Builders of large model cars and small robot arms need a position servo that drops into the frames they already have and keeps working when a wheel jams against a kerb. We want to make a standard-size digital servo with metal gears, sold under our own name at 10,000 a year.

It turns a steering arm or a joint to the angle commanded, holds it there, and may be stalled for a moment at any angle. It works in dry, dusty places and is never washed. Customers fit it with its lead attached, so it must tilt through the frame opening lead first.

We are a maker of small drives. We cut metal and gears (down to module 0.3), mould plastics and assemble electronics. Our suppliers cover castings, sintered and moulded metal, stampings, springs, rubber, heat treatment, plating, motors and bearings.

| Need | Target or limit |
|---|---|
| Stall torque at 7.4 V | 20 kg cm (1.96 N m), as 20 kg on a 10 mm arm |
| Torque held for long | 0.65 N m |
| Travel | 180 degrees, with hard stops beyond it |
| 60 degrees, unloaded | 0.20 s at most |
| Play at the output | 1 degree at most |
| Height, base to shaft tip | 52 mm at most |
| Mass | 80 g at most |
| Supply | 7.4 V, 8.4 V from a full pack; plug contacts carry 3 A |
| Frame | opening 41 × 20.5 mm in plate up to 3 mm; four 4.5 mm holes on 48.5 × 10 mm |
| Horn | 25-tooth spline, 5.9 mm across, M3 screw |
| Command | 500 to 2,500 µs pulses; three-way plug, 2.54 mm pitch |
| Works cost | aim €20 |

## Design

**1. What 20 kg does to the shaft**

Twenty kilograms on a 10 mm arm is 196 N across the shaft as well as 1.96 N m round it. I place that pull 2 mm below the spline's tip, at any angle. The second load case is 0.65 N m held for long, which is a question of heat.

**2. A ratio boxed in by torque and speed**

A brushed iron-core motor, 17 mm across and 18 long, runs at 16,500 rpm and stalls at 11.6 mN m on 2.9 A. A coreless motor with a magnetic encoder would respond faster, but the €20 aim rules it out.

- Lead and bridge add up to 0.25 ohm to the winding's 2.55, so the stall is 7.4 / 2.8 = 2.64 A and 10.5 mN m.
- I estimate that greased gears pass on 75 per cent. Torque then needs a ratio of at least 1.96 / (0.0105 × 0.75) = 249.
- Speed allows at most 16,500 × 6 × 0.20 / 60 = 330.

I choose 270, from 10:52, 13:49, 12:50 and 13:43 teeth. Even at 249, three stages would need about 6.3 each. A 63-tooth wheel at module 0.3, our finest hob, is 19.5 mm across, which leaves 0.5 mm a side for wall and clearance in a 20.5 mm opening. So there are four stages.

**3. Four stages folded onto two pins**

With all five axes in a row, the train would take 3 × 9.3 + 11.2 mm between centres, or about 56 mm with the motor and the output wheel at its ends, and the frame opening is 41. The train therefore folds back on itself. The motor and outer pin share one axis, 9.3 mm from the middle pin, and the output lies 11.2 mm beyond that. The first gear runs low on the middle pin and the third gear rides above it.

This has a price: the outer pin must stand above the motor pinion. It sits in a post on a 1 mm bridge, and the second wheel is hollowed to pass over the post.

Pinions are shifted outward by 0.4 or 0.5 module and wheels inward by as much, so centres stay standard. The output wheel is then 17.6 mm across in a room 17.9 wide; unshifted it would be 18.0.

**4. Where brass ends and steel begins**

With losses spread evenly, the tooth forces at stall are about 6, 22, 85 and 228 N from the first wheel to the output.

- The first two wheels are brass C360, which cuts quickly and needs no heat treatment. This serves the cost aim.
- The third wheel's flanks see an estimated 1,530 MPa, so it is case-hardened 16MnCr5, as is the output gear, whose flanks see about 1,690.
- The pinions on the pins are 42CrMo4. The second and third are hardened; the first drives brass and stays as supplied.

Each compound gear is two pieces, because a hob cannot run out past a wheel beside the pinion. The pinion's turned-down teeth press into a toothed hole and carry the torque.

The middle pin takes about 313 N, centred 8.3 mm above the deck and 4.2 below the roof: 313 × 8.3 × 4.2 / 12.5 = 873 N mm, or at most 570 MPa. It is a hardened 2.5 mm needle roller; at 2 mm the stress would double.

**5. Two ball bearings for the output**

Bearing centres are 15.75 mm apart and the pull acts 5.75 mm above the upper one.

- Upper: 196 × 21.5 / 15.75 from the horn, plus 136 N from the teeth, is 403 N at worst, against a static rating of 440 N (6 × 13 × 3.5).
- Lower: 72 + 107 = 179 N, against 280 N (5 × 11 × 3).

Plain bushes would cost less. At a friction of 0.1 the upper one alone would take 403 × 0.1 × 3 mm = 0.12 N m, most of the torque margin.

The 6 mm bore slides over the 5.9 mm spline. The output gear is metal-injection-moulded, so spline, cored web and lower socket come from one tool that 10,000 a year can carry. The teeth, the thread, the stop pin's hole and the journals are then machined.

**6. An aluminium case that carries the loads and the heat**

At 0.65 N m the motor gives 3.2 mN m on about 0.88 A, free-running current included, which makes 0.88² × 2.55 = 2 W in the winding. A moulded plastic case is lighter and cheaper, but it keeps that heat in and grips pressed pins less well. Die casting needs three dies, and every seat must still be machined. I mill three pieces from 6061-T6 bar.

The tabs belong to the top case, which also holds the upper bearing, so the largest load reaches the frame without crossing a seam. Stepped seams with 1 mm lips are meant to keep out dust. There are no gaskets, since the servo is never washed.

**7. Position read at the output, and stops beyond it**

A sensor on the motor would miss the gear play, so a 220 degree potentiometer sits under the output and turns one to one. An acetal coupler with crush ribs joins them and fits one way only.

A 2 mm pin in the output wheel meets two lugs in the middle case at 95 degrees each way. At 6.1 mm radius, stall torque puts 321 N on it. With the tooth load, that puts √(248² + 101²) = 268 N on the lower bearing, close to its 280 N.

**8. Board beside the motor, lead near the base**

A board under the motor would add its own thickness and its components to the height. It lies beside the motor instead, 0.5 mm clear, with its ears shut in the lower seam. On a full pack a stall would draw 8.4 / 2.8 = 3.0 A, the plug's limit, so the controller limits the motor's current. A limit of 2.8 A would spare the plug, but it would allow 2.13 × 2.8 / 2.64 = 2.26 N m, and 403 × 2.26 / 1.96 = 465 N on the upper bearing, over its 440. I therefore set it at 2.64 A, the stall at 7.4 V, which makes 438 N. It goes lower if the gears pass on more than my 75 per cent: the torque measured at the output must stay within 2.13 N m. The controller cuts a stall back after 3 s.

The lead leaves through a rubber strain relief whose nose ends 5.5 mm above the base, so that the servo can tilt into its opening.

**Making**

- Case pieces: milled, tumbled and anodised with seats, sockets and threads plugged.
- Wheels: turned, broached and hobbed; the third is case-hardened.
- Pinions: turned, bored and hobbed.
- Output gear: metal-injection-moulded, tapped, hobbed, case-hardened, ground and nickel-plated.
- Coupler and strain relief: moulded.
- Board: etched, placed and reflowed. Insulating film: die-cut.
- Bought: motor, potentiometer, bearings, pins, screws, lead and plug.

**Assembly and service**

1. Press the pinions into their wheels, the motor pinion onto its shaft, and the stop pin and coupler into the output gear.
2. Seat the lower bearing and press in the outer pin. Slide the first gear under the bridge and press the middle pin through it. Grease the pins, bores, bearings, teeth and thrust faces as they go in.
3. Fit the motor and the potentiometer from below.
4. Add the second gear, the output gear with its stop pin midway, the third gear and the upper bearing.
5. Screw on the top case with four M2 × 14.
6. Fit the board and strain relief. Solder the eight wires and program the controller on the open underside.
7. Close the cover, with its film, by four M2 × 8.

Four screws open either end for service: the gears above, the electronics below.

**Check against the brief**

- Stall torque: to be tested. 10.5 mN m × 270 × 0.75 = 2.13 N m, 9 per cent over. That is with a cold winding: about 25 K of warming uses it up, and the ratio must then rise toward 330.
- Pull on the arm: to be tested. The bearings hold 20 kg on static rating, but the upper has only 9 per cent in hand, which a stall at the controller's 2.64 A just uses up, if the gears pass on 75 per cent.
- 0.65 N m for long, and a jammed wheel: to be tested for temperature. The shock of a jam on the teeth isn't shown; it has to be worked out from the rotor's energy at speed.
- Travel: met, 180 degrees, with stops 5 degrees beyond each end. The stops' strength is to be tested: a 20 kg pull on the horn that drives the pin onto a lug can put 211 + 72 = 283 N on the lower bearing, just over its 280. The motor's full 2.13 N m would put 268 × 2.13 / 1.96 = 291 N there, or 291 / 280 = 1.04 times the rating. On a lug the output stands still, and handbooks then allow a ball bearing about twice its static rating, shocks apart. So this bearing stays, and whether it still runs smoothly after hard knocks on the stops is to be tested. If it doesn't, a larger one must take room in the deck from the potentiometer's screws.
- Speed: to be tested. It is 0.16 s at the motor's free speed, before gear drag.
- Play: to be tested; I estimate 0.9 degrees. Over 1, backlash and bore clearances must shrink.
- Height: met, 45.7 mm.
- Mass: to be weighed. My budget was 64 g; the pieces as sized come to about 72 g. The aluminium case is the reason.
- Supply: to be tested. The controller is set to hold the current to 2.64 A at most on a full pack, against the plug's 3 A.
- Frame, horn and plug: met, with a 40 × 20 mm body, 4.5 mm holes on 48.5 × 10 mm, a 25-tooth 5.9 mm spline with M3, and 2.54 mm pitch. The tilt into a 3 mm plate needs an estimated 40.9 of the 41 mm, so it is to be tested; if it binds, the strain relief's nose must end lower.
- Command pulses: to be tested, once the controller is programmed.
- Dust: to be tested; the gap round the shaft is open, 0.2 mm a side above an open bearing. It needs a sealing ring, which isn't in the model yet.
- Cost: not costed. The brushed motor, potentiometer, brass wheels and moulded output gear serve it; the three milled case pieces don't. All parts must be priced before release, and the case changed first if they pass €20.

Weak spots still open: a 0.75 mm wall at each end of the gear room and 0.55 mm skirts at the seams, whose stresses have to be worked out; the flank stress of the third and output wheels, and 690 MPa on the brass second wheel, to be set against their materials' limits, with wider faces or a steel second wheel if they fail; and the lower bearing's load at the stops, 4 per cent over its static rating.

design.py (build123d, millimetres) builds the pieces and their assembly, and ends with product, the parts list, where each made piece names the folder of its shop programs. Its other words: bodies: what moves as one, the first standing still; joins: how the copies of a body hold; joints: a tree, each at 0 in the pose drawn; couples: gears, screws, belts and cables; cables: drawn only; order: each copy with the way it comes from, and how far; show: about six seconds of the product at work; yearly: how many are made in a year; spec: the ratings, loads, sizes and flows of such a product; drives: what moves each axis; tools: tool points with their payload. Part 1 of 2:

FILE: design.py
"""Standard-size digital servo with metal gears, 20 kg cm at 7.4 V, 180 degrees."""
from math import acos, cos, pi, radians, sin, tan

from build123d import *


# Every Z is a height above the base; round pieces are drawn on their own axis at that height.
UP = (Align.CENTER, Align.CENTER, Align.MIN)
DOWN = (Align.CENTER, Align.CENTER, Align.MAX)

# Rating: degrees each way from the centre; kilograms on an arm of that length, and the same as a torque
TRAVEL, RATED_KG, RATED_ARM, STALL_NM = 90, 20, 10, 1.96

# Case
LENGTH, WIDTH, HEIGHT, CORNER_R = 40, 20, 40.5, 1
Z_LOW_SEAM, Z_HIGH_SEAM, SEAM_GAP = 7.5, 27.5, 0.05
TOP_BEVEL, BASE_BEVEL = 0.4, 0.3
LEAD_IN, SMALL_LEAD_IN = 0.3, 0.2  # on seats; on lips and pin sockets
BOSS_D, Z_BOSS = 13.5, 41.5
SCREW_X, SCREW_Y, RECESS_R, RECESS_DEPTH = 17.6, 7.6, 2.1, 1.7
# Standard servo mounting: four 4.5 holes on 48.5 x 10
TAB_SPAN, TAB_T, TAB_R, TAB_BLEND, TAB_EDGE = 54, 3, 1.5, 0.5, 0.2
MOUNT_X, MOUNT_Y, MOUNT_D, MOUNT_SLOT = 24.25, 5, 4.5, 2.5
LIP_INSET, LIP_H, LIP_R, LIP_PLAY = 0.6, 1, 1.7, 0.05  # stepped seams, play a side
WALL, FLOOR_T, ROOF_T = 1.2, 1, 1.2
ROOM_CUT, WELL_CUT, ROOM_R, Z_WELL = 5.2, 6.6, 3.2, 2.5  # corners left standing for the screws
Z_LOW_LIP, Z_HIGH_LIP = Z_LOW_SEAM - LIP_H, Z_HIGH_SEAM + LIP_H

# Screws: thread, pitch, tap drill, clearance hole, head diameter, head height
M2 = (2, 0.4, 1.6, 2.2, 4, 1.6)
M1_6 = (1.6, 0.35, 1.25, 1.8, 3.2, 1.3)
TOP_SCREW_L, BOTTOM_SCREW_L, INNER_SCREW_L = 14, 8, 5
CASE_TAP_DEPTH, CASE_DRILL_DEPTH = 4.6, 6

# Gears: module, teeth, profile shift; 270 to 1 in all
MOTOR_PINION, WHEEL_1 = (0.3, 10, 0.4), (0.3, 52, -0.4)  # the finest hob is module 0.3
PINION_1, WHEEL_2 = (0.3, 13, 0.5), (0.3, 49, -0.5)
PINION_2, WHEEL_3 = (0.3, 12, 0.5), (0.3, 50, -0.5)
PINION_3, OUTPUT_WHEEL = (0.4, 13, 0.5), (0.4, 43, -0.5)
PRESSURE_ANGLE, BACKLASH = 20, 0.015  # backlash off each gear's teeth


def centres(pinion, wheel):
    return pinion[0] * (pinion[1] + wheel[1]) / 2


def tip_d(gear):
    module, teeth, shift = gear
    return module * (teeth + 2 + 2 * shift)


def root_d(gear):
    return tip_d(gear) - 4.5 * gear[0]


X_OUTPUT = -10.3
X_MIDDLE = X_OUTPUT + centres(PINION_3, OUTPUT_WHEEL)
X_OUTER = X_MIDDLE + centres(PINION_1, WHEEL_2)
X_MOTOR = X_MIDDLE + centres(MOTOR_PINION, WHEEL_1)

# Deck and gear room
Z_DECK, Z_MOTOR, Z_TRAY, Z_BRIDGE, Z_POST, Z_ROOF = 20.2, 21.2, 23.7, (25.3, 26.3), 29.5, 36.2
TRAY_R, BRIDGE_W, POST_D, WHEEL_ROOM_D, POCKET_R, CHAMBER_D = 8.4, 6, 4, 16, 1.6, 4.4
GEAR_ROOM_R, SHAFT_HOLE_D = 8.95, 6.4
BAY_END, HORN_R, MOTOR_PLAY = 5, 0.5, 0.1
LUG_W, LUG_Y, LUG_R = 2, 5.6, 0.4
ROOF_SLOT_L, ROOF_SLOT_W, ROOF_SLOT_X, ROOF_SLOT_Y = 19, 6, 5.5, 5.5

# Gear pins: diameter, length, height of the foot. Needle rollers to DIN 5402-3, 0.002 under size and up to 0.27 short
MIDDLE_PIN, OUTER_PIN = (2.5, 17.8, Z_MOTOR), (2, 11.8, 26.9)
PIN_PRESS, PIN_SLIP, PIN_RUN = -0.02, 0.01, 0.03  # on the pin's size: in the deck, in the roof, in a pinion before its wheel is pressed on
REAM_STOCK, PIN_SUMP, PIN_EDGE, Z_PIN_SOCKET = 0.2, 0.5, 0.1, 39.3
STOP_PIN_D, STOP_PIN_L, Z_STOP_PIN, STOP_R, STOP_ANGLE = 2, 6, 26.7, 6.1, 95

# Compound gears, from and to in Z
Z_MOTOR_PINION = (23.1, 25.1)
Z_PINION_1, Z_WHEEL_1, Z_HUB_1 = (23.75, 28.8), (24, 25), 26.1
Z_PINION_2, Z_WHEEL_2, Z_HUB_2 = (29.55, 36.1), (26.5, 28.5), 33
Z_PINION_3, Z_WHEEL_3 = (28.85, 36.1), (33.4, 35.9)
HUB_D, GEAR_EDGE, BORE_EDGE = 6.5, 0.15, 0.1
POST_ROOM_D, Z_POST_ROOM, DISH_D, DISH_DEPTH = 4.5, 29.8, 11.5, 1  # in the underside of the second wheel
END_BEVEL, LAND_INSET = 0.25, 0.05  # a pinion's teeth fall back from a plain land, which is its thrust face
# A pinion's turned-down teeth, the wheel's drilled hole, and the grip: the teeth carry the torque, and their tips bed into the wheel
STUB_1, STUB_2, STUB_3, STUB_GRIP = (4.2, 3.7), (3.9, 3.4), (5.6, 4.9), 0.04
MOTOR_PINION_BORE = 1.45

# Bearings: bore, outside, width
UPPER_BEARING, LOWER_BEARING = (6, 13, 3.5), (5, 11, 3)
RING_T, SEAT_SHOULDER, SEAT_RELIEF, END_PLAY, SHAFT_END_PLAY = 0.9, 0.6, 0.2, 0.05, 0.2
Z_SHOULDER = Z_ROOF + UPPER_BEARING[2] + SHAFT_END_PLAY
# The rings slide on by hand, since the first and third wheels lie between the two bearings
JOURNAL_PLAY = 0.01
LOWER_JOURNAL_D, UPPER_JOURNAL_D = LOWER_BEARING[0] - JOURNAL_PLAY, UPPER_BEARING[0] - JOURNAL_PLAY

# Output gear. Standard servo spline: 25 teeth, 5.9 across and parallel, M3 horn screw
SPLINE_TEETH, SPLINE_D, SPLINE_ROOT_D, SPLINE_LAND, SPLINE_BEVEL = 25, 5.9, 5.3, 0.2, 0.5
Z_SPLINE = (40.9, 45.7)
HORN_THREAD, HORN_DRILL_D, HORN_TAP_DEPTH, HORN_DRILL_DEPTH = 3, 2.5, 5, 6.5  # depths
Z_OUTPUT_WHEEL, Z_JOURNAL, NECK_D, COLLAR_D = (29, 33), 20.8, 6, 6.7
SOCKET, SOCKET_DEPTH = (3.6, 3.1), 3  # diameter and size over the flat
CORE_D, Z_CORE, ROOT_R, DRAFT = 2.5, 35, 0.5, 0.5
WEB_D, WEB_T, WHEEL_RIM, STOP_BOSS_D = 13.5, 1.4, 0.9, 3.5  # the wheel is cored out on both faces
COUPLER_GRIP, COUPLER_PLAY = 0.04, 0.05  # on the socket's diameter; a side, where ribs take it up
RIB_R, RIB_CRUSH, OUTER_RIB_PITCH, INNER_RIB_PITCH = 0.25, 0.1, 1.4, 0.7

# Motor
VOLTS, LIMIT_AMPS = 7.4, 2.64  # the controller's limit, which is the stall at 7.4 V through lead and bridge
MOTOR_D, MOTOR_L, MOTOR_SHAFT_D, MOTOR_BOSS_D, MOTOR_BOSS_H, MOTOR_TAIL_D = 17, 18, 1.5, 6, 1, 5
MOTOR_SCREW_Y, MOTOR_THREAD_L, TAG_Y, TAG_W, TAG_T, TAG_L = 5, 3, 6, 1.2, 0.3, 1.4
ARMATURE_D, ARMATURE_L, AIR_GAP, PILOT_D, PILOT_DEPTH = 11.5, 11, 0.25, 6.02, 1.2

# Potentiometer; its ears stand off the axis, so that it goes in one way only
POT_L, POT_W, POT_H, POT_EAR_W, POT_EAR_T, POT_SCREW_X, POT_SCREW_Y = 11, 10, 5.5, 3.4, 2.2, -2, 6.9
POT_SHAFT, POT_PILOT_H = (1.5, 1.15), 0.3  # diameter and size over the flat
POT_TAG_X, POT_TAG_PITCH, POT_TAG_L = -4, 2.5, 2

# Board and lead. The board lies beside the motor, with its two ears shut in the lower seam
BOARD_T, BOARD_PLAY, BOARD_END_PLAY, BOARD_R, SHEET_T, SHEET_PLAY = 0.8, 0.2, 0.1, 0.5, 0.2, 0.15
X_EARS, EAR_Y, WIRE_NOTCH_Y = (-13.3, 1.2), 9.3, -3.8
Z_BOARD, Z_EAR_NOTCH = Z_LOW_LIP, Z_LOW_LIP + BOARD_T + BOARD_END_PLAY
LEAD_PAD_X, LEAD_PAD_PITCH, LEAD_HOLE_D = -13.3, 2.3, 1
POT_PAD_X, POT_PAD_Y, POT_PAD_PITCH, POT_HOLE_D = -9.8, -5.9, 1.5, 0.6
MOTOR_PAD_X, MOTOR_HOLE_D = -0.5, 0.9
WIRE_D, MOTOR_WIRE_D, POT_WIRE_D, POT_WIRE_BEND = 1.4, 1, 0.6, 2.1
# The strain relief's nose ends 5.5 above the base, so that the servo tilts into the standard frame opening of 41 x 20.5
RELIEF_W, RELIEF_H, RELIEF_FLANGE, RELIEF_NOSE, RELIEF_PLAY, RELIEF_SLOPE = 6, 3, 1, 3, 0.1, 0.4
RELIEF_SQUEEZE, BOARD_SQUEEZE, LEAD_GRIP = 0.25, 0.4, 0.1  # the neck at each end of its notch, the flange on the board, the channel on the lead
Z_LEAD, Z_RELIEF_NOTCH = Z_WELL + RELIEF_H / 2, Z_LOW_SEAM + SEAM_GAP
# Standard three-way servo plug, 2.54 pitch
PLUG_L, PLUG_W, PLUG_T, PLUG_PITCH = 14, 7.9, 2.6, 2.54

CASE_SCREWS = [(sx * SCREW_X, sy * SCREW_Y) for sx in (-1, 1) for sy in (-1, 1)]
MOUNT_HOLES = [(sx * MOUNT_X, sy * MOUNT_Y) for sx in (-1, 1) for sy in (-1, 1)]
MOTOR_SCREWS = [(X_MOTOR, s * MOTOR_SCREW_Y) for s in (-1, 1)]
POT_SCREWS = [(X_OUTPUT + POT_SCREW_X, s * POT_SCREW_Y) for s in (-1, 1)]
GEAR_PINS = [(X_MIDDLE, MIDDLE_PIN, Z_TRAY), (X_OUTER, OUTER_PIN, Z_POST)]  # with the height of each socket's mouth
MOTOR_PADS = [(MOTOR_PAD_X, s * TAG_Y) for s in (-1, 1)]
LEAD_PADS = [(LEAD_PAD_X, k * LEAD_PAD_PITCH) for k in (-1, 0, 1)]
POT_PADS = [(POT_PAD_X, POT_PAD_Y + k * POT_PAD_PITCH) for k in (-1, 0, 1)]


def level(z):
    return Plane.XY.offset(z)


def polar(r, angle):
    return r * cos(angle), r * sin(angle)


# ---------------------------------------------------------------- outlines

def body_outline():
    with BuildSketch() as s:
        RectangleRounded(LENGTH, WIDTH, CORNER_R)
    return s.sketch


def lip_outline(play=0.0):
    with BuildSketch() as s:
        RectangleRounded(LENGTH - 2 * (LIP_INSET - play), WIDTH - 2 * (LIP_INSET - play), LIP_R + play)
    return s.sketch


def crown_outline():
    """The top and the base: the body less a recess for each screw head."""
    with BuildSketch() as s:
        Rectangle(LENGTH, WIDTH)
        side = WIDTH - 2 * (SCREW_Y - RECESS_R)
        with GridLocations(LENGTH, WIDTH, 2, 2):
            RectangleRounded(side, side, RECESS_R, mode=Mode.SUBTRACT)
    return s.sketch


def tab_outline():
    with BuildSketch() as s:
        RectangleRounded(TAB_SPAN, WIDTH, TAB_R)
        with Locations(*MOUNT_HOLES):
            Circle(MOUNT_D / 2, mode=Mode.SUBTRACT)
        with GridLocations(TAB_SPAN, 2 * MOUNT_Y, 2, 2):
            Rectangle(TAB_SPAN - 2 * MOUNT_X, MOUNT_SLOT, mode=Mode.SUBTRACT)
    return s.sketch


def room_outline(cut, play=0.0):
    """The inside of the walls, with its corners cut off."""
    with BuildSketch() as s:
        Rectangle(LENGTH - 2 * WALL, WIDTH - 2 * WALL)
        chamfer(s.vertices(), cut)
        fillet(s.vertices(), ROOM_R)
        if play:
            offset(amount=-play)
    return s.sketch


def bay_outline():
    """The electronics bay, open to the motor's pocket between two horns."""
    with BuildSketch() as s:
        with Locations((BAY_END, 0)):
            Rectangle(LENGTH / 2 - WALL + BAY_END, WIDTH - 2 * WALL, align=(Align.MAX, Align.CENTER))
        chamfer(s.vertices().group_by(Axis.X)[0], ROOM_CUT)
        fillet(s.vertices(), ROOM_R)
        with Locations((X_MOTOR, 0)):
            Circle((MOTOR_D + MOTOR_PLAY) / 2)
        fillet(s.vertices().filter_by_position(Axis.X, BAY_END - 1, BAY_END), HORN_R)
    return s.sketch


def tray_outline():
    """The sunk top of the deck, round the bridge that carries the outer pin and the two lugs that the stop pin meets."""
    face = X_OUTPUT - STOP_R * cos(radians(STOP_ANGLE)) + STOP_PIN_D / 2
    with BuildSketch() as s:
        SlotCenterToCenter(-2 * X_OUTPUT, 2 * TRAY_R)
        with Locations((LENGTH / 2, 0)):
            SlotCenterToCenter(LENGTH - 2 * X_MOTOR, BRIDGE_W, mode=Mode.SUBTRACT)
        with Locations((face + LUG_W / 2, WIDTH / 2), (face + LUG_W / 2, -WIDTH / 2)):
            RectangleRounded(LUG_W, WIDTH - 2 * LUG_Y, LUG_R, mode=Mode.SUBTRACT)
        offset(amount=-POCKET_R)
        offset(amount=POCKET_R)
    return s.sketch


def gear_room_outline():
    with BuildSketch() as s:
        SlotCenterToCenter(-2 * X_OUTPUT, 2 * GEAR_ROOM_R)
    return s.sketch


def board_outline():
    """An ear on each long side, and one corner left open for the potentiometer's wires."""
    x0, x1 = X_EARS
    with BuildSketch() as s:
        add(room_outline(ROOM_CUT, BOARD_PLAY))
        with Locations((x1, 0)):
            Rectangle(x1 - x0, 2 * EAR_Y, align=(Align.MAX, Align.CENTER))
            Rectangle(LENGTH, WIDTH, align=(Align.MIN, Align.CENTER), mode=Mode.SUBTRACT)
        with Locations((x0, WIRE_NOTCH_Y)):
            Rectangle(LENGTH, WIDTH, align=Align.MAX, mode=Mode.SUBTRACT)
        fillet([v for v in s.vertices().filter_by_position(Axis.X, x0 - 0.01, x0 + 0.01) if abs(v.Y) < EAR_Y - 0.01], BOARD_R)
    return s.sketch


def roof_slots():
    with BuildSketch() as s:
        with Locations((ROOF_SLOT_X, ROOF_SLOT_Y), (ROOF_SLOT_X, -ROOF_SLOT_Y)):
            SlotOverall(ROOF_SLOT_L, ROOF_SLOT_W)
    return s.sketch


def gear_outline(gear, over=0.0):
    """Involute spur teeth, the first on +X; over lengthens them past the blank that they are cut in."""
    module, teeth, shift = gear
    alpha = radians(PRESSURE_ANGLE)
    pitch_r, tip_r = module * teeth / 2, tip_d(gear) / 2
    base_r, root_r = pitch_r * cos(alpha), root_d(gear) / 2
    thickness = module * (pi / 2 + 2 * shift * tan(alpha)) - BACKLASH

    def half_angle(r):
        roll = acos(min(base_r / r, 1))
        return thickness / (2 * pitch_r) + tan(alpha) - alpha - tan(roll) + roll

    start_r, tip_r = max(root_r, base_r), tip_r + over
    radii = (start_r, (start_r + tip_r) / 2, tip_r)
    with BuildSketch() as s:
        with BuildLine():
            for k in range(teeth):
                at, step = 2 * pi * k / teeth, 2 * pi / teeth
                for side in (-1, 1):
                    ThreePointArc(*[polar(r, at + side * half_angle(r)) for r in radii])
                    if start_r > root_r:
                        Line(*[polar(r, at + side * half_angle(root_r)) for r in (root_r, start_r)])
                ThreePointArc(*[polar(tip_r, at + side * half_angle(tip_r)) for side in (-1, 0, 1)])
                ThreePointArc(*[polar(root_r, at + a) for a in (half_angle(root_r), step / 2, step - half_angle(root_r))])
        make_face()
    return s.sketch


def toothed_hole(pinion, stub):
    """The hole in a wheel that takes the turned-down teeth of its pinion."""
    with BuildSketch() as s:
        add(gear_outline(pinion))
        Circle((stub[0] - STUB_GRIP) / 2, mode=Mode.INTERSECT)
        Circle(stub[1] / 2)
    return s.sketch


def spline_corners():
    step, land = 2 * pi / SPLINE_TEETH, SPLINE_LAND / SPLINE_D
    tooth = ((SPLINE_D, -land), (SPLINE_D, land), (SPLINE_ROOT_D, step / 2 - land / 2), (SPLINE_ROOT_D, step / 2 + land / 2))
    return [polar(d / 2, k * step + a) for k in range(SPLINE_TEETH) for d, a in tooth]


def flatted_outline(section, play=0.0):
    """A round with one flat, toward +X."""
    d, over_flat = section
    with BuildSketch() as s:
        Circle(d / 2 + play)
        with Locations((over_flat - d / 2 + play, 0)):
            Rectangle(d, 2 * d, align=(Align.MIN, Align.CENTER), mode=Mode.SUBTRACT)
    return s.sketch


def channel_outline():
    """The strain relief's channel, flatter than the ribbon that it grips."""
    with BuildSketch() as s:
        SlotOverall(3 * WIRE_D, WIRE_D - 2 * LEAD_GRIP)
    return s.sketch


def turned(profile):
    """The solid of a half section given as (diameter, z) corners."""
    with BuildPart() as p:
        with BuildSketch(Plane.XZ):
            Polygon(*[(d / 2, z) for d, z in profile], align=None)
        revolve(axis=Axis.Z)
    return p.part


def tapped_hole(thread_d, drill_d, tap_depth, drill_depth):
    """A blind thread with a chamfered mouth and a 140 degree drill point, from z = 0 down."""
    point = drill_d / 2 / tan(radians(70))
    return turned([(0, 0), (thread_d + 0.2, 0), (thread_d, -0.1), (thread_d, -tap_depth), (drill_d, -tap_depth), (drill_d, -drill_depth), (0, -drill_depth - point)])


def seat(d, depth, lead=LEAD_IN):
    """A flat-bottomed bore with a lead-in, from z = 0 down."""
    return turned([(0, 0), (d + 2 * lead, 0), (d, -lead), (d, -depth), (0, -depth)])


def pin_socket(pin_d, fit, depth, sump=PIN_SUMP):
    """A reamed socket with a lead-in and the end of its drilled hole, from z = 0 down."""
    d, drill_d, lead = pin_d + fit, pin_d - REAM_STOCK, SMALL_LEAD_IN
    return turned([(0, 0), (d + 2 * lead, 0), (d, -lead), (d, -depth), (drill_d, -depth), (drill_d, -depth - sump), (0, -depth - sump)])


def flipped(x, y, z):
    return Location((x, y, z), (180, 0, 0))


# ---------------------------------------------------------------- case

def mounting_tabs():
    """The tumbler rounds their upper edges."""
    with BuildPart() as p:
        extrude(level(Z_HIGH_SEAM) * tab_outline(), TAB_T)
        fillet(p.edges().group_by(Axis.Z)[-1], TAB_EDGE)
    return p.part


def make_top_case():
    z_tab, z_ledge = Z_HIGH_SEAM + TAB_T, HEIGHT - RECESS_DEPTH
    with BuildPart() as p:
        # Walls, with a blend at the root of each tab that runs out at the flush sides
        with Locations((0, 0, Z_HIGH_SEAM)):
            Box(TAB_SPAN, TAB_SPAN, TAB_T, align=UP)
        extrude(level(z_tab) * body_outline(), z_ledge - z_tab)
        fillet(p.faces().filter_by(Plane.XY).sort_by(Axis.Z)[1].inner_wires()[0].edges(), TAB_BLEND)
        Box(LENGTH + 2 * TAB_BLEND, WIDTH, HEIGHT, align=UP, mode=Mode.INTERSECT)
        add(mounting_tabs())
        extrude(level(z_ledge) * crown_outline(), RECESS_DEPTH)
        chamfer(p.edges().group_by(Axis.Z)[-1], TOP_BEVEL)
        with Locations((X_OUTPUT, 0, HEIGHT)):
            Cylinder(BOSS_D / 2, Z_BOSS - HEIGHT, align=UP)
        chamfer(p.edges().group_by(Axis.Z)[-1], TOP_BEVEL)
        # Rebate, gear room and lightening slots
        extrude(level(Z_HIGH_SEAM) * lip_outline(LIP_PLAY), LIP_H, mode=Mode.SUBTRACT)
        extrude(level(Z_HIGH_LIP) * gear_room_outline(), Z_ROOF - Z_HIGH_LIP, mode=Mode.SUBTRACT)
        extrude(level(Z_ROOF) * roof_slots(), HEIGHT - ROOF_T - Z_ROOF, mode=Mode.SUBTRACT)
        # Bearing seat, relieved over the inner ring
        with Locations(flipped(X_OUTPUT, 0, Z_ROOF)):
            add(seat(UPPER_BEARING[1], Z_SHOULDER - Z_ROOF), mode=Mode.SUBTRACT)
        with Locations((X_OUTPUT, 0, Z_SHOULDER)):
            Cylinder(UPPER_BEARING[1] / 2 - SEAT_SHOULDER, SEAT_RELIEF, align=UP, mode=Mode.SUBTRACT)
            Hole(SHAFT_HOLE_D / 2)
        # Pin sockets, 0.3 deeper than the longest pin reaches
        for x, (pin_d, _, _), _ in GEAR_PINS:
            with Locations(flipped(x, 0, Z_ROOF)):
                add(pin_socket(pin_d, PIN_SLIP, Z_PIN_SOCKET - Z_ROOF), mode=Mode.SUBTRACT)
        with Locations(*[(x, y, z_ledge) for x, y in CASE_SCREWS]):
            Hole(M2[3] / 2)
    return p.part


def make_middle_case():
    with BuildPart() as p:
        extrude(level(Z_LOW_LIP) * lip_outline(), Z_HIGH_LIP - Z_LOW_LIP)
        chamfer(p.edges().group_by(Axis.Z)[-1] + p.edges().group_by(Axis.Z)[0], SMALL_LEAD_IN)
        extrude(level(Z_LOW_SEAM + SEAM_GAP) * body_outline(), Z_HIGH_SEAM - Z_LOW_SEAM - 2 * SEAM_GAP)
        # Bay and motor pocket; notches in the lower lip for the strain relief and the board's ears
        extrude(level(Z_LOW_LIP) * bay_outline(), Z_DECK - Z_LOW_LIP, mode=Mode.SUBTRACT)
        with Locations((X_MOTOR, 0, Z_DECK)):
            Cylinder((MOTOR_D + MOTOR_PLAY) / 2, Z_MOTOR - Z_DECK, align=UP, mode=Mode.SUBTRACT)
        with Locations((-LENGTH / 2, 0, Z_LOW_LIP)):
            Box(4 * WALL, RELIEF_W, Z_RELIEF_NOTCH - Z_LOW_LIP, align=UP, mode=Mode.SUBTRACT)
        with Locations((sum(X_EARS) / 2, 0, Z_LOW_LIP)):
            Box(X_EARS[1] - X_EARS[0] + 2 * BOARD_PLAY, WIDTH, Z_EAR_NOTCH - Z_LOW_LIP, align=UP, mode=Mode.SUBTRACT)
        # Gear tray; gear 1 reaches under the bridge to the motor pinion, and the post on the bridge reaches up into gear 2
        extrude(level(Z_TRAY) * tray_outline(), Z_HIGH_LIP - Z_TRAY, mode=Mode.SUBTRACT)
        with Locations((X_MIDDLE, 0, Z_TRAY)):
            Cylinder(TRAY_R, Z_BRIDGE[0] - Z_TRAY, align=UP, mode=Mode.SUBTRACT)
        with Locations((X_OUTER, 0, Z_BRIDGE[1])):
            Cylinder(WHEEL_ROOM_D / 2, Z_HIGH_LIP - Z_BRIDGE[1], align=UP, mode=Mode.SUBTRACT)
            Cylinder(POST_D / 2, Z_POST - Z_BRIDGE[1], align=UP)
        with Locations(flipped(X_MOTOR, 0, Z_MOTOR)):
            add(seat(PILOT_D, PILOT_DEPTH), mode=Mode.SUBTRACT)
            Cylinder(CHAMBER_D / 2, Z_BRIDGE[0] - Z_MOTOR, align=DOWN, mode=Mode.SUBTRACT)
        # Bearing seat and pin sockets; the middle one is drilled through
        with Locations((X_OUTPUT, 0, Z_TRAY)):
            add(seat(LOWER_BEARING[1], LOWER_BEARING[2]), mode=Mode.SUBTRACT)
            Hole(LOWER_BEARING[1] / 2 - SEAT_SHOULDER)
        for (x, (pin_d, _, z_foot), z_mouth), sump in zip(GEAR_PINS, (Z_MOTOR - Z_DECK, PIN_SUMP)):
            with Locations((x, 0, z_mouth)):
                add(pin_socket(pin_d, PIN_PRESS, z_mouth - z_foot, sump), mode=Mode.SUBTRACT)
        # Holes for the motor, potentiometer and case screws
        for places, d in ((MOTOR_SCREWS, M1_6[3]), (POT_SCREWS, M1_6[0])):
            with Locations(*[(x, y, Z_TRAY) for x, y in places]):
                Cylinder(d / 2, Z_TRAY - Z_DECK, align=DOWN, mode=Mode.SUBTRACT)
        with Locations(*[Pos(x, y, Z_HIGH_LIP) for x, y in CASE_SCREWS], *[flipped(x, y, Z_LOW_LIP) for x, y in CASE_SCREWS]):
            add(tapped_hole(M2[0], M2[2], CASE_TAP_DEPTH, CASE_DRILL_DEPTH), mode=Mode.SUBTRACT)
    return p.part


def make_bottom_cover():
    with BuildPart() as p:
        extrude(crown_outline(), RECESS_DEPTH)
        chamfer(p.edges().group_by(Axis.Z)[0], BASE_BEVEL)
        extrude(level(RECESS_DEPTH) * body_outline(), Z_LOW_SEAM - RECESS_DEPTH)
        # Rebate, wiring room, a well that clears the screw recesses, and the lead's notch
        extrude(level(Z_LOW_LIP) * lip_outline(LIP_PLAY), LIP_H, mode=Mode.SUBTRACT)
        extrude(level(Z_WELL) * room_outline(ROOM_CUT), Z_LOW_LIP - Z_WELL, mode=Mode.SUBTRACT)
        extrude(level(FLOOR_T) * room_outline(WELL_CUT), Z_WELL - FLOOR_T, mode=Mode.SUBTRACT)
        with Locations((-LENGTH / 2, 0, Z_WELL)):
            Box(4 * WALL, RELIEF_W, Z_LOW_SEAM - Z_WELL, align=UP, mode=Mode.SUBTRACT)
        with Locations(*[(x, y, Z_LOW_LIP) for x, y in CASE_SCREWS]):
            Hole(M2[3] / 2)
    return p.part


# ---------------------------------------------------------------- gear train

def widened(length):
    """What the mould's draft adds to a diameter over that length."""
    return 2 * length * tan(radians(DRAFT))


def output_blank(grind=0.0, rim_d=WEB_D + 2 * WHEEL_RIM):
    """The output gear as moulded, with its spline and socket; grind is the stock on the journals."""
    low, high = LOWER_JOURNAL_D + 2 * grind, UPPER_JOURNAL_D + 2 * grind
    (z0, z1), (z_spline, z_tip) = Z_OUTPUT_WHEEL, Z_SPLINE
    web_0, web_1 = (z0 + z1 - WEB_T) / 2, (z0 + z1 + WEB_T) / 2
    lean = widened(z_spline - Z_ROOF) if grind else 0
    neck, collar = NECK_D + widened(web_0 - Z_TRAY), COLLAR_D + widened(Z_ROOF - web_1)
    with BuildPart() as p:
        with BuildSketch(Plane.XZ) as section:
            corners = [(0, Z_JOURNAL), (low - 2 * SMALL_LEAD_IN, Z_JOURNAL), (low, Z_JOURNAL + SMALL_LEAD_IN), (low + lean, Z_TRAY), (NECK_D, Z_TRAY),
                       (neck, web_0), (WEB_D, web_0), (WEB_D, z0), (rim_d, z0), (rim_d, z1), (WEB_D, z1), (WEB_D, web_1), (collar, web_1),
                       (COLLAR_D, Z_ROOF), (high + lean, Z_ROOF), (high, z_spline - LEAD_IN), (SPLINE_D + 0.02, z_spline), (0, z_spline)]
            Polygon(*[(d / 2, z) for d, z in corners], align=None)
            fillet(section.vertices().filter_by_position(Axis.Y, web_0 - 0.01, web_1 + 0.01), ROOT_R)
        revolve(axis=Axis.Z)
        with Locations((-STOP_R, 0, z0)):
            Cylinder(STOP_BOSS_D / 2, z1 - z0, align=UP)
        with BuildSketch(level(z_spline)):
            Polygon(*spline_corners(), align=None)
        extrude(amount=z_tip - z_spline)
        with BuildSketch(Plane.XZ):
            r = SPLINE_D / 2
            Polygon((r - SPLINE_BEVEL - 1, z_tip + 1), (r + 1, z_tip - SPLINE_BEVEL - 1), (r + 1, z_tip + 1), align=None)
        revolve(axis=Axis.Z, mode=Mode.SUBTRACT)
        # The coupler's socket, its flat opposite the stop pin, and the core that keeps the walls even
        extrude(level(Z_JOURNAL) * flatted_outline(SOCKET), SOCKET_DEPTH, mode=Mode.SUBTRACT)
        with Locations((0, 0, Z_JOURNAL)):
            Cone(CORE_D / 2, (CORE_D - widened(Z_CORE - Z_JOURNAL)) / 2, Z_CORE - Z_JOURNAL, align=UP, mode=Mode.SUBTRACT)
    return p.part


def make_output_gear():
    z0, z1 = Z_OUTPUT_WHEEL
    with BuildPart() as p:
        add(output_blank())
        with BuildSketch(level(z0)):
            add(gear_outline(OUTPUT_WHEEL))
            Circle((WEB_D + WHEEL_RIM) / 2, mode=Mode.SUBTRACT)
        extrude(amount=z1 - z0)
        with Locations((0, 0, Z_SPLINE[1])):
            add(tapped_hole(HORN_THREAD, HORN_DRILL_D, HORN_TAP_DEPTH, HORN_DRILL_DEPTH), mode=Mode.SUBTRACT)
        with Locations(flipped(-STOP_R, 0, z0)):
            CounterSinkHole(STOP_PIN_D / 2, STOP_PIN_D / 2 + BORE_EDGE, counter_sink_angle=90)
    return p.part


def land_d(gear):
    return root_d(gear) - 2 * LAND_INSET


def pinion(gear, stub, pin, span, z_shoulder, stub_up=False):
    """Toothed from end to end; its wheel is pressed onto the stub as far as the shoulder."""
    (z0, z1), e, b = span, END_BEVEL, BORE_EDGE
    bore, land = pin[0] + PIN_RUN, land_d(gear)
    d0, d1 = (tip_d(gear), stub[0]) if stub_up else (stub[0], tip_d(gear))
    with BuildPart() as p:
        add(turned([(bore, z0 + b), (bore + 2 * b, z0), (land, z0), (d0, z0 + e), (d0, z_shoulder),
                    (d1, z_shoulder), (d1, z1 - e), (land, z1), (bore + 2 * b, z1), (bore, z1 - b)]))
        extrude(level(z0) * gear_outline(gear, over=0.02), z1 - z0, mode=Mode.INTERSECT)
    return p.part


def wheel(gear, span, z_hub, on_pinion, stub):
    """The pinion enters through the hub, or from below if the wheel has none."""
    mouth_r = stub[0] / 2 + BORE_EDGE / 2
    with BuildPart() as p:
        extrude(level(span[0]) * gear_outline(gear), span[1] - span[0])
        if z_hub > span[1]:
            with Locations((0, 0, span[1])):
                Cylinder(HUB_D / 2, z_hub - span[1], align=UP)
            chamfer(p.edges().group_by(Axis.Z)[-1], GEAR_EDGE)
        with Locations(Pos(0, 0, z_hub) if z_hub > span[1] else flipped(0, 0, span[0])):
            Cone(0, mouth_r, mouth_r, align=DOWN, mode=Mode.SUBTRACT)
        extrude(level(span[0]) * toothed_hole(on_pinion, stub), z_hub - span[0], mode=Mode.SUBTRACT)
    return p.part


def make_pinion_1():
    return pinion(PINION_1, STUB_1, MIDDLE_PIN, Z_PINION_1, Z_HUB_1)


def make_pinion_2():
    return pinion(PINION_2, STUB_2, OUTER_PIN, Z_PINION_2, Z_HUB_2)


def make_pinion_3():
    return pinion(PINION_3, STUB_3, MIDDLE_PIN, Z_PINION_3, Z_WHEEL_3[0], stub_up=True)


def make_wheel_1():
    return wheel(WHEEL_1, Z_WHEEL_1, Z_HUB_1, PINION_1, STUB_1)


def make_wheel_2():
    """Dished and counterbored from below, to pass over the outer pin's post."""
    with BuildPart() as p:
        add(wheel(WHEEL_2, Z_WHEEL_2, Z_HUB_2, PINION_2, STUB_2))
        with Locations(flipped(0, 0, Z_WHEEL_2[0])):
            Cylinder(DISH_D / 2, DISH_DEPTH, align=DOWN, mode=Mode.SUBTRACT)
            Cylinder(POST_ROOM_D / 2, Z_POST_ROOM - Z_WHEEL_2[0], align=DOWN, mode=Mode.SUBTRACT)
    return p.part


def make_wheel_3():
    return wheel(WHEEL_3, Z_WHEEL_3, Z_WHEEL_3[1], PINION_3, STUB_3)


def make_motor_pinion():
    z0, z1 = Z_MOTOR_PINION
    with BuildPart() as p:
        extrude(level(z0) * gear_outline(MOTOR_PINION), z1 - z0)
        with Locations(flipped(0, 0, z0)):
            CounterSinkHole(MOTOR_PINION_BORE / 2, MOTOR_PINION_BORE / 2 + BORE_EDGE, counter_sink_angle=90)
    return p.part


def make_coupler():
    """Flatted outside and inside, so that it fits one way only; crush ribs take up the play at both flats."""
    (socket_d, socket_flat), (shaft_d, shaft_flat) = SOCKET, POT_SHAFT
    z_top, sunk, lead = Z_JOURNAL + SOCKET_DEPTH, RIB_R - RIB_CRUSH, 2 * SMALL_LEAD_IN
    with BuildPart() as p:
        with BuildSketch(level(Z_JOURNAL)):
            add(flatted_outline((socket_d + COUPLER_GRIP, socket_flat + COUPLER_GRIP / 2 - COUPLER_PLAY)))
            add(flatted_outline(POT_SHAFT, COUPLER_PLAY), mode=Mode.SUBTRACT)
            for x, pitch in ((socket_flat - socket_d / 2 - sunk, OUTER_RIB_PITCH), (shaft_flat - shaft_d / 2 + sunk, INNER_RIB_PITCH)):
                with Locations((x, -pitch / 2), (x, pitch / 2)):
                    Circle(RIB_R)
            with Locations((-shaft_d / 2 - sunk, 0)):
                Circle(RIB_R)
        extrude(amount=SOCKET_DEPTH)
        # Lead-ins: outside at the top, inside at the bottom
        mouth, wide = shaft_d + lead, socket_d + lead
        add(turned([(mouth, Z_JOURNAL), (wide, Z_JOURNAL), (wide, z_top - 1.5 * lead), (wide - 3 * lead, z_top), (0, z_top), (0, Z_JOURNAL + mouth / 2)]), mode=Mode.INTERSECT)
    return p.part


# ---------------------------------------------------------------- electrics

def make_control_board():
    with BuildPart() as p:
        with BuildSketch():
            add(board_outline())
            for places, d in ((MOTOR_PADS, MOTOR_HOLE_D), (LEAD_PADS, LEAD_HOLE_D), (POT_PADS, POT_HOLE_D)):
                with Locations(*places):
                    Circle(d / 2, mode=Mode.SUBTRACT)
        extrude(amount=BOARD_T)
    return p.part


def make_insulating_sheet():
    with BuildPart() as p:
        extrude(room_outline(WELL_CUT, SHEET_PLAY), SHEET_T)
    return p.part


def make_strain_relief():
    """Drawn free: the case squeezes its neck onto the lead, and its inner flange keeps the board from rattling.

    Its origin is where the lead crosses the outside of the end wall.
    """
    neck, flange, inner = RELIEF_W / 2, RELIEF_W / 2 + RELIEF_FLANGE, WALL + RELIEF_PLAY
    nose = [(-RELIEF_NOSE, neck), (-RELIEF_FLANGE, flange), (0, flange), (0, neck), (inner, neck)]
    anchor = [(inner, neck), (inner + RELIEF_SLOPE, flange), (inner + RELIEF_SLOPE + RELIEF_FLANGE, flange)]
    with BuildPart() as p:
        for half, z_top in ((nose, Z_WELL + RELIEF_H), (anchor, Z_BOARD + BOARD_SQUEEZE)):
            with BuildSketch(level(-RELIEF_H / 2)):
                Polygon(*[(x, -y) for x, y in half], *reversed(half), align=None)
            extrude(amount=z_top - Z_WELL)
        with Locations((inner / 2, 0, -RELIEF_H / 2 - RELIEF_SQUEEZE)):
            Box(inner, RELIEF_W, Z_RELIEF_NOTCH - Z_WELL + 2 * RELIEF_SQUEEZE, align=UP)
        extrude(Plane.YZ * channel_outline(), RELIEF_NOSE, both=True, mode=Mode.SUBTRACT)
    return p.part


# ---------------------------------------------------------------- bought parts

def make_motor():
    """Can with its magnets, plastic end cap and solder tags; the mounting face is z = 0."""
    with BuildPart() as p:
        Cylinder(MOTOR_D / 2, MOTOR_L, align=DOWN)
        fillet(p.edges().group_by(Axis.Z)[-1], 0.6)
        Cylinder(MOTOR_BOSS_D / 2, MOTOR_BOSS_H, align=UP)
        with Locations((0, 0, -MOTOR_L)):
            Cylinder(MOTOR_TAIL_D / 2, MOTOR_BOSS_H, align=DOWN)
            with GridLocations(0, 2 * TAG_Y, 1, 2):
                Box(TAG_W, TAG_T, TAG_L, align=DOWN)
        with GridLocations(0, 2 * MOTOR_SCREW_Y, 1, 2):
            Cylinder(M1_6[0] / 2, MOTOR_THREAD_L, align=DOWN, mode=Mode.SUBTRACT)
        with Locations((0, 0, MOTOR_BOSS_H)):
            Cylinder(MOTOR_SHAFT_D / 2 + 0.02, MOTOR_L + MOTOR_BOSS_H, align=DOWN, mode=Mode.SUBTRACT)
        with Locations((0, 0, -MOTOR_L / 2)):
            Cylinder(ARMATURE_D / 2 + AIR_GAP, ARMATURE_L + 2 * END_PLAY, mode=Mode.SUBTRACT)
    return p.part


def make_motor_rotor():
    """Shaft and wound armature."""
    with BuildPart() as p:
        with Locations((0, 0, -MOTOR_L + END_PLAY)):
            Cylinder(MOTOR_SHAFT_D / 2, MOTOR_L - END_PLAY + Z_MOTOR_PINION[1] - Z_MOTOR, align=UP)
        chamfer(p.edges().group_by(Axis.Z)[-1], GEAR_EDGE)
        with Locations((0, 0, -MOTOR_L / 2)):
            Cylinder(ARMATURE_D / 2, ARMATURE_L)
    return p.part


def make_potentiometer():
    """Housing with two ears, a pilot and three tags; the mounting face is z = 0."""
    with BuildPart() as p:
        with BuildSketch():
            RectangleRounded(POT_L, POT_W, 1.5)
        extrude(amount=-POT_H)
        with BuildSketch(), Locations((POT_SCREW_X, 0)):
            SlotCenterToCenter(2 * POT_SCREW_Y, POT_EAR_W, rotation=90)
            with GridLocations(0, 2 * POT_SCREW_Y, 1, 2):
                Circle(M1_6[3] / 2, mode=Mode.SUBTRACT)
        extrude(amount=-POT_EAR_T)
        Cylinder(LOWER_BEARING[1] / 2 - SEAT_SHOULDER - END_PLAY, POT_PILOT_H, align=UP)
        with Locations((POT_TAG_X, 0, -POT_H)), GridLocations(0, POT_TAG_PITCH, 1, 3):
            Box(TAG_T, TAG_W, POT_TAG_L, align=DOWN)
        with Locations((0, 0, POT_PILOT_H)):
            Cylinder(POT_SHAFT[0] / 2 + 0.02, POT_H - 1, align=DOWN, mode=Mode.SUBTRACT)
    return p.part


def make_potentiometer_shaft():
    with BuildPart() as p:
        with Locations((0, 0, POT_PILOT_H)):
            Cylinder(POT_SHAFT[0] / 2, POT_H - 1 - END_PLAY, align=DOWN)
        extrude(level(POT_PILOT_H) * flatted_outline(POT_SHAFT), Z_JOURNAL + SOCKET_DEPTH - Z_DECK - POT_PILOT_H)
        chamfer(p.edges().group_by(Axis.Z)[-1], SMALL_LEAD_IN)
    return p.part


def inner_ring(bearing):
    bore, _, width = bearing
    with BuildPart() as p:
        Cylinder(bore / 2 + RING_T, width, align=UP)
        Hole(bore / 2)
    return p.part


def outer_ring(bearing):
    """With its balls and cage."""
    bore, outside, width = bearing
    with BuildPart() as p:
        Cylinder(outside / 2, width, align=UP)
        with Locations((0, 0, 0), (0, 0, width)):
            Cylinder(outside / 2 - RING_T, 2 * SEAT_RELIEF, mode=Mode.SUBTRACT)
        Hole(bore / 2 + RING_T + END_PLAY)
    return p.part


def make_upper_inner_ring():
    return inner_ring(UPPER_BEARING)


def make_upper_outer_ring():
    return outer_ring(UPPER_BEARING)


def make_lower_inner_ring():
    return inner_ring(LOWER_BEARING)


def make_lower_outer_ring():
    return outer_ring(LOWER_BEARING)


def straight_pin(d, length, edge):
    with BuildPart() as p:
        Cylinder(d / 2, length, align=UP)
        chamfer(p.edges().filter_by(GeomType.CIRCLE), edge)
    return p.part


def make_middle_pin():
    return straight_pin(*MIDDLE_PIN[:2], PIN_EDGE)


def make_outer_pin():
    return straight_pin(*OUTER_PIN[:2], PIN_EDGE)


def make_stop_pin():
    """Three swaged grooves raise the crests that grip in a drilled hole."""
    with BuildPart() as p:
        add(straight_pin(STOP_PIN_D, STOP_PIN_L, SMALL_LEAD_IN))
        with PolarLocations(STOP_PIN_D / 2, 3):
            Cylinder(STOP_PIN_D / 16, STOP_PIN_L, align=UP, mode=Mode.SUBTRACT)
    return p.part


def pan_screw(size, length):
    d, _, _, _, head_d, head_h = size
    with BuildPart() as p:
        Cylinder(head_d / 2, head_h, align=UP)
        fillet(p.edges().group_by(Axis.Z)[-1], 0.6 * head_h)
        Cylinder(d / 2, length, align=DOWN)
        chamfer(p.edges().group_by(Axis.Z)[0], 0.12 * d)
        for plane in (Plane.XZ, Plane.YZ):
            with BuildSketch(plane):
                Polygon((-d / 2, head_h), (-d / 6, head_h - d / 2), (d / 6, head_h - d / 2), (d / 2, head_h), align=None)
            extrude(amount=d / 8, both=True, mode=Mode.SUBTRACT)
    return p.part


def make_top_screw():
    return pan_screw(M2, TOP_SCREW_L)


def make_bottom_screw():
    return pan_screw(M2, BOTTOM_SCREW_L)


def make_inner_screw():
    return pan_screw(M1_6, INNER_SCREW_L)


def make_plug():
    """Shell with three crimped sockets; the wires enter at x = 0, two bevels key it."""
    with BuildPart() as p:
        Box(PLUG_L, PLUG_W, PLUG_T, align=(Align.MIN, Align.CENTER, Align.MIN))
        chamfer(p.edges().filter_by(Axis.X).group_by(Axis.Z)[0], 0.6)
        with GridLocations(0, PLUG_PITCH, 1, 3):
            with Locations((0, 0, PLUG_T / 2)):
                Box(4, 1.6, 1.6, mode=Mode.SUBTRACT)
            with Locations((PLUG_L, 0, PLUG_T / 2)):
                Box(12, 0.7, 0.7, mode=Mode.SUBTRACT)
            with Locations((PLUG_L / 2, 0, PLUG_T)):
                Box(3, 1.4, 0.6, mode=Mode.SUBTRACT)
    return p.part


# ---------------------------------------------------------------- assembly

def meshing(turn, gear, mate, toward):
    """The turn at which mate, lying in the direction toward, meshes with a gear that stands at turn."""
    teeth_past = (toward - turn) * gear[1] / 360
    return (toward + 180 + (teeth_past - 0.5) * 360 / mate[1]) % (360 / mate[1])

GEAR_2_TURN = meshing(0, WHEEL_3, PINION_2, 0)
GEAR_1_TURN = meshing(GEAR_2_TURN, WHEEL_2, PINION_1, 180)
MOTOR_TURN = meshing(GEAR_1_TURN, WHEEL_1, MOTOR_PINION, 0)
PLUG_AT, PLUG_TURN = (-9.5, 40), -90
Z_COIL = 1.5 * WIRE_D
# The lead's middle wire, from the strain relief through two turns behind the case: place, heading, tilt (90: on edge, orange above)
LEAD_WAY = [
    ((-LENGTH / 2 + WALL + RELIEF_SLOPE + RELIEF_FLANGE, 0, Z_LEAD), (-1, 0, 0), 0),
    ((-LENGTH / 2 - RELIEF_NOSE, 0, Z_LEAD), (-1, 0, 0), 0),
    ((-31.5, 1, 4.5), (-1, 0.35, 0), 70),
    ((-36.5, 6.5, 4), (0, 1, -0.15), 90),
    ((-31.5, 12, 3), (1, 0.3, -0.1), 90),
    *[((x, y, Z_COIL), (dx, dy, 0), 90) for x, y, dx, dy in (
        (-10, 16, 1, 0.3), (10.5, 24.5, 1, 0.6), (15, 32, 0, 1), (11, 47, -0.4, 1), (1.5, 62, -1, 1), (-5.5, 64, -1, -0.3), (-10.5, 55, -0.3, -1),
        (-24, 39, -1, -0.7), (-35, 26, 0, -1), (-26, 17, 1, 0.1), (9, 25.5, 1, 0.5), (13.5, 32.5, 0, 1), (9, 48, -0.4, 1), (1, 60, -1, 1), (-5, 61.5, -1, -0.4), (-9, 53, -0.1, -1))],
]

if __name__ == "__main__":
    top_screw, bottom_screw, inner_screw = make_top_screw(), make_bottom_screw(), make_inner_screw()
    gear_1_at, gear_2_at = Location((X_MIDDLE, 0, 0), GEAR_1_TURN), Location((X_OUTER, 0, 0), GEAR_2_TURN)
    assembly = Compound(children=[
        Location() * make_middle_case(),  # Middle case-1
        Location() * make_top_case(),  # Top case-1
        Location() * make_bottom_cover(),  # Bottom cover-1
        Pos(X_OUTPUT, 0, 0) * make_output_gear(),  # Output gear-1
        Pos(X_OUTPUT - STOP_R, 0, Z_STOP_PIN) * make_stop_pin(),  # Stop pin-1
        Pos(X_OUTPUT, 0, 0) * make_coupler(),  # Coupler-1
        Pos(X_OUTPUT, 0, Z_ROOF) * make_upper_inner_ring(),  # Upper inner ring-1
        Pos(X_OUTPUT, 0, Z_ROOF) * make_upper_outer_ring(),  # Upper outer ring-1
        Pos(X_OUTPUT, 0, Z_TRAY - LOWER_BEARING[2]) * make_lower_inner_ring(),  # Lower inner ring-1
        Pos(X_OUTPUT, 0, Z_TRAY - LOWER_BEARING[2]) * make_lower_outer_ring(),  # Lower outer ring-1
        Pos(X_MIDDLE, 0, MIDDLE_PIN[2]) * make_middle_pin(),  # Middle pin-1
        Pos(X_OUTER, 0, OUTER_PIN[2]) * make_outer_pin(),  # Outer pin-1
        gear_1_at * make_wheel_1(),  # First wheel-1
        gear_1_at * make_pinion_1(),  # First pinion-1
        gear_2_at * make_wheel_2(),  # Second wheel-1
        gear_2_at * make_pinion_2(),  # Second pinion-1
        Pos(X_MIDDLE, 0, 0) * make_wheel_3(),  # Third wheel-1
        Pos(X_MIDDLE, 0, 0) * make_pinion_3(),  # Third pinion-1
        Pos(X_MOTOR, 0, Z_MOTOR) * make_motor(),  # Motor-1
        Pos(X_MOTOR, 0, Z_MOTOR) * make_motor_rotor(),  # Motor rotor-1
        Location((X_MOTOR, 0, 0), MOTOR_TURN) * make_motor_pinion(),  # Motor pinion-1
        Pos(X_OUTPUT, 0, Z_DECK) * make_potentiometer(),  # Potentiometer-1
        Pos(X_OUTPUT, 0, Z_DECK) * make_potentiometer_shaft(),  # Potentiometer shaft-1
        Pos(0, 0, Z_BOARD) * make_control_board(),  # Control board-1
        Pos(0, 0, FLOOR_T) * make_insulating_sheet(),  # Insulating sheet-1
        Pos(-LENGTH / 2, 0, Z_LEAD) * make_strain_relief(),  # Strain relief-1
        Location((*PLUG_AT, 0), PLUG_TURN) * make_plug(),  # Plug-1
        *[Pos(x, y, HEIGHT - RECESS_DEPTH) * top_screw for x, y in CASE_SCREWS],  # Top screw
        *[flipped(x, y, RECESS_DEPTH) * bottom_screw for x, y in CASE_SCREWS],  # Bottom screw
        *[Pos(x, y, Z_TRAY) * inner_screw for x, y in MOTOR_SCREWS],  # Motor screw
        *[flipped(x, y, Z_DECK - POT_EAR_T) * inner_screw for x, y in POT_SCREWS],  # Potentiometer screw
    ])

ALUMINIUM, BRASS = "aluminium 6061-T6", "brass C360"
# Flanks at 1.96 Nm: 1530 MPa on the third wheel, which is hardened, as are the output wheel and their two pinions; 690 MPa on the brass second wheel
CASE_STEEL, GEAR_STEEL = "case-hardening steel 16MnCr5", "alloy steel 42CrMo4"
MOTOR_NAME = "brushed DC motor 17 x 18, 7.4 V, 16500 rpm, stall 11.6 mNm at 2.9 A, knurled 1.5 shaft, varistor ring, red and black leads"
POT_NAME = "servo potentiometer 5 kOhm linear, 220 degrees, flatted 1.5 shaft"
UPPER_BEARING_NAME, LOWER_BEARING_NAME = "open ball bearing 618/6, 6x13x3.5, C0 440 N", "open ball bearing 618/5, 5x11x3, C0 280 N"
PIN_NAME = "needle roller DIN 5402-3 {}x{} G2, hardened and ground, 60 HRC"
ABOVE, BELOW = [0, 0, 1], [0, 0, -1]


def copies(name, count):
    return [f"{name}-{k + 1}" for k in range(count)]


def hinge(name, x, **more):
    return {"name": name, "type": "hinge", "on": "case", "moves": name, "at": [x, 0, Z_OUTPUT_WHEEL[1]], "axis": ABOVE, **more}


def lead_wire(k, colour):
    """One wire of the ribbon, from its pad on the board to its socket in the plug."""
    way = [["case", [*LEAD_PADS[k + 1], Z_BOARD], [-1, 0, -2]]]
    for place, heading, tilt in LEAD_WAY:
        ahead = Vector(heading).normalized()
        side = ahead.cross(Vector(ABOVE)).normalized()
        across = side * cos(radians(tilt)) + side.cross(ahead) * sin(radians(tilt))
        way.append(["case", list(Vector(place) + across * k * WIRE_D), list(ahead)])
    way.append(["case", [PLUG_AT[0] - k * PLUG_PITCH, PLUG_AT[1] - 1, PLUG_T / 2], [0, -1, 0]])
    return {"d": WIRE_D, "finish": f"{colour} plastic", "through": way}


def wire(d, colour, way):
    return {"d": d, "finish": f"{colour} plastic", "through": [["case", place, heading] for place, heading in way]}


def pot_wire(k, colour):
    """Down past the board's open corner, and round to its pad on the underside."""
    r, (x, y) = POT_WIRE_BEND, POT_PADS[k + 1]
    tag = [X_OUTPUT + POT_TAG_X, k * POT_TAG_PITCH, Z_DECK - POT_H - POT_TAG_L]
    return wire(POT_WIRE_D, colour, [(tag, BELOW), ([x - 2 * r, y, Z_BOARD], BELOW), ([x - r, y, Z_BOARD - r], [1, 0, 0]), ([x, y, Z_BOARD], ABOVE)])


def motor_wire(k, colour):
    """Along the end cap, and up to its pad on the board's underside."""
    (x, y), z = MOTOR_PADS[k], Z_MOTOR - MOTOR_L - TAG_L + MOTOR_WIRE_D / 2
    return wire(MOTOR_WIRE_D, colour, [([X_MOTOR - TAG_W / 2, y, z], [-1, 0, 0]), ([x + Z_BOARD - z, y, z], [-1, 0, 0]), ([x, y, Z_BOARD], ABOVE)])


def mesh(follows, drive, pinion, wheel, between):
    return {"follows": follows, "drive": drive, "ratio": -wheel[1] / pinion[1], "between": between}


product = {
    "name": "Digital metal gear servo",
    "yearly": 10000,
    "pieces": {
        "Top case": {"folder": "top_case", "material": ALUMINIUM, "finish": "#1e1f21 anodised aluminium"},
        "Middle case": {"folder": "middle_case", "material": ALUMINIUM, "finish": "#1e1f21 anodised aluminium"},
        "Bottom cover": {"folder": "bottom_cover", "material": ALUMINIUM, "finish": "#1e1f21 anodised aluminium"},
        "Output gear": {"folder": "output_gear", "material": CASE_STEEL, "finish": "nickel"},
        "First wheel": {"folder": "wheel_1", "material": BRASS, "finish": "brass"},
        "Second wheel": {"folder": "wheel_2", "material": BRASS, "finish": "brass"},
        "Third wheel": {"folder": "wheel_3", "material": CASE_STEEL, "finish": "steel"},
        "First pinion": {"folder": "pinion_1", "material": GEAR_STEEL, "finish": "steel"},
        "Second pinion": {"folder": "pinion_2", "material": GEAR_STEEL, "finish": "steel"},
        "Third pinion": {"folder": "pinion_3", "material": GEAR_STEEL, "finish": "steel"},
        "Motor pinion": {"folder": "motor_pinion", "material": BRASS, "finish": "brass"},
        "Coupler": {"folder": "coupler", "material": "acetal (POM)", "finish": "white plastic"},
        "Control board": {"folder": "control_board", "material": "FR4", "finish": "green plastic"},
        "Insulating sheet": {"folder": "insulating_sheet", "material": "PET", "finish": "white plastic"},
        "Strain relief": {"folder": "strain_relief", "material": "rubber NBR", "finish": "black rubber"},
        "Motor": {"bought": MOTOR_NAME, "finish": "zinc steel", "material": "steel", "grams": 10.5,
                  "threads": [{"male": False, "d": M1_6[0], "pitch": M1_6[1], "from": [0, s * MOTOR_SCREW_Y, 0], "to": [0, s * MOTOR_SCREW_Y, -MOTOR_THREAD_L]} for s in (-1, 1)]},
        "Motor rotor": {"bought": MOTOR_NAME, "finish": "steel", "material": "steel", "grams": 4.5},
        "Potentiometer": {"bought": POT_NAME, "finish": "black plastic", "material": "PBT-GF30", "grams": 1},
        "Potentiometer shaft": {"bought": POT_NAME, "finish": "brass", "material": "brass", "grams": 0.1},
        # 20 kg on a 10 mm horn puts 405 N at most on the upper bearing and 180 N on the lower
        "Upper inner ring": {"bought": UPPER_BEARING_NAME, "finish": "steel", "material": "bearing steel 100Cr6", "grams": 0.55},
        "Upper outer ring": {"bought": UPPER_BEARING_NAME, "finish": "steel", "material": "bearing steel 100Cr6", "grams": 1.35},
        "Lower inner ring": {"bought": LOWER_BEARING_NAME, "finish": "steel", "material": "bearing steel 100Cr6", "grams": 0.35},
        "Lower outer ring": {"bought": LOWER_BEARING_NAME, "finish": "steel", "material": "bearing steel 100Cr6", "grams": 0.8},
        "Middle pin": {"bought": PIN_NAME.format(*MIDDLE_PIN), "finish": "steel", "material": "bearing steel 100Cr6", "grams": 0.68},
        "Outer pin": {"bought": PIN_NAME.format(*OUTER_PIN), "finish": "steel", "material": "bearing steel 100Cr6", "grams": 0.29},
        "Stop pin": {"bought": f"grooved pin ISO 8740 {STOP_PIN_D}x{STOP_PIN_L}, alloy steel hardened to 45 HRC", "finish": "steel", "material": "alloy steel 42CrMo4", "grams": 0.14},
        # All twelve screws go in with threadlocker
        "Top screw": {"bought": f"ISO7045 M2x{TOP_SCREW_L}", "finish": "nickel"},
        "Bottom screw": {"bought": f"ISO7045 M2x{BOTTOM_SCREW_L}", "finish": "nickel"},
        "Motor screw": {"bought": f"ISO7045 M1.6x{INNER_SCREW_L}"},
        "Potentiometer screw": {"bought": f"ISO7045 M1.6x{INNER_SCREW_L}"},
        "Plug": {"bought": "3-pin servo plug, JR type, 2.54 pitch, 3 A, with crimp sockets", "finish": "black plastic", "material": "PA6", "grams": 0.5},
    },
    "bodies": {
        "case": ["Middle case-1"],
        # The inner rings slide on their journals and are carried round by friction
        "output": ["Output gear-1", "Stop pin-1", "Coupler-1", "Upper inner ring-1", "Lower inner ring-1", "Potentiometer shaft-1"],
        "gear 3": ["Third wheel-1", "Third pinion-1"],
        "gear 2": ["Second wheel-1", "Second pinion-1"],
        "gear 1": ["First wheel-1", "First pinion-1"],
        "rotor": ["Motor rotor-1", "Motor pinion-1"],
    },
    "joins": [
        ["First wheel-1", "First pinion-1", "press"],
        ["Second wheel-1", "Second pinion-1", "press"],
        ["Third wheel-1", "Third pinion-1", "press"],
        ["Motor pinion-1", "Motor rotor-1", "press"],  # on the shaft's knurl, which is drawn plain
        ["Stop pin-1", "Output gear-1", "press"],  # by the crests beside its grooves, which are drawn flush
        ["Coupler-1", "Output gear-1", "press"],
        ["Coupler-1", "Potentiometer shaft-1", "press"],
        ["Middle pin-1", "Middle case-1", "press"],
        ["Outer pin-1", "Middle case-1", "press"],
        ["Insulating sheet-1", "Bottom cover-1", "glue"],  # the film is self-adhesive
    ],
    "joints": [
        hinge("output", X_OUTPUT, range=[-TRAVEL, TRAVEL]),  # as commanded; the stop pin meets its lugs 5 degrees further
        hinge("gear 3", X_MIDDLE),
        hinge("gear 2", X_OUTER),
        hinge("gear 1", X_MIDDLE),
        hinge("rotor", X_MOTOR),
    ],
    "couples": [
        mesh("gear 3", "output", PINION_3, OUTPUT_WHEEL, ["Third pinion-1", "Output gear-1"]),
        mesh("gear 2", "gear 3", PINION_2, WHEEL_3, ["Second pinion-1", "Third wheel-1"]),
        mesh("gear 1", "gear 2", PINION_1, WHEEL_2, ["First pinion-1", "Second wheel-1"]),
        mesh("rotor", "gear 1", MOTOR_PINION, WHEEL_1, ["Motor pinion-1", "First wheel-1"]),
    ],
    # Lead, bridge and shunt add 0.25 ohm at most to the motor's 2.55: 2.64 A and 10.5 mNm at stall. Greased (friction 0.1), teeth and pins pass on 0.75 of it:
    # 10.5 x 270 x 0.75 = 2.13 Nm, and a third of the rating for long; 16500 rpm / 270 = 365 degrees a second
    "drives": [{"joint": "output", "by": ["Motor-1", "Motor rotor-1"], "rated": 0.65, "peak": STALL_NM, "speed": 365, "brake": False}],
    # VBAT: 7.4 V (8.4 at most) from the receiver's pack, 2.64 A at stall: plug, red and brown 22 AWG wires, pads J1, bridge Q1 to Q4 (12 A), gate drivers U3 and U4.
    # By shunt R4, U1 holds the motor to 2.64 A at most, on a full pack and in a reversal too, which keeps the upper bearing within its 440 N. The pack and its protection belong to the model; the servo has no cell and no fuse.
    # +3V3: from regulator U2 on VBAT, 10 mA: controller U1 and the potentiometer.
    # Motor: from the bridge, which also brakes it, by pads M1 and two 24 AWG leads, the red one on the motor's plus tag.
    # Potentiometer: three 30 AWG wires to pads RV1, the wiper to U1's converter.
    # Command: pulses of 500 to 2500 microseconds and 3.3 or 5 V on the orange wire, through R1 to U1's timer.
    # There is no holding brake, fan or stop button: cutting the supply takes the torque off.
    # Heat: 2 W at the rated torque leaves through the motor's pocket into the case; U1 reads the motor's current at R4, and cuts a stall to that after 3 s.
    "cables": [
        lead_wire(-1, "#3a1f1a"), lead_wire(0, "#c4161c"), lead_wire(1, "#ee8424"),
        pot_wire(-1, "red"), pot_wire(0, "white"), pot_wire(1, "black"),
        motor_wire(0, "red"), motor_wire(1, "black"),
    ],
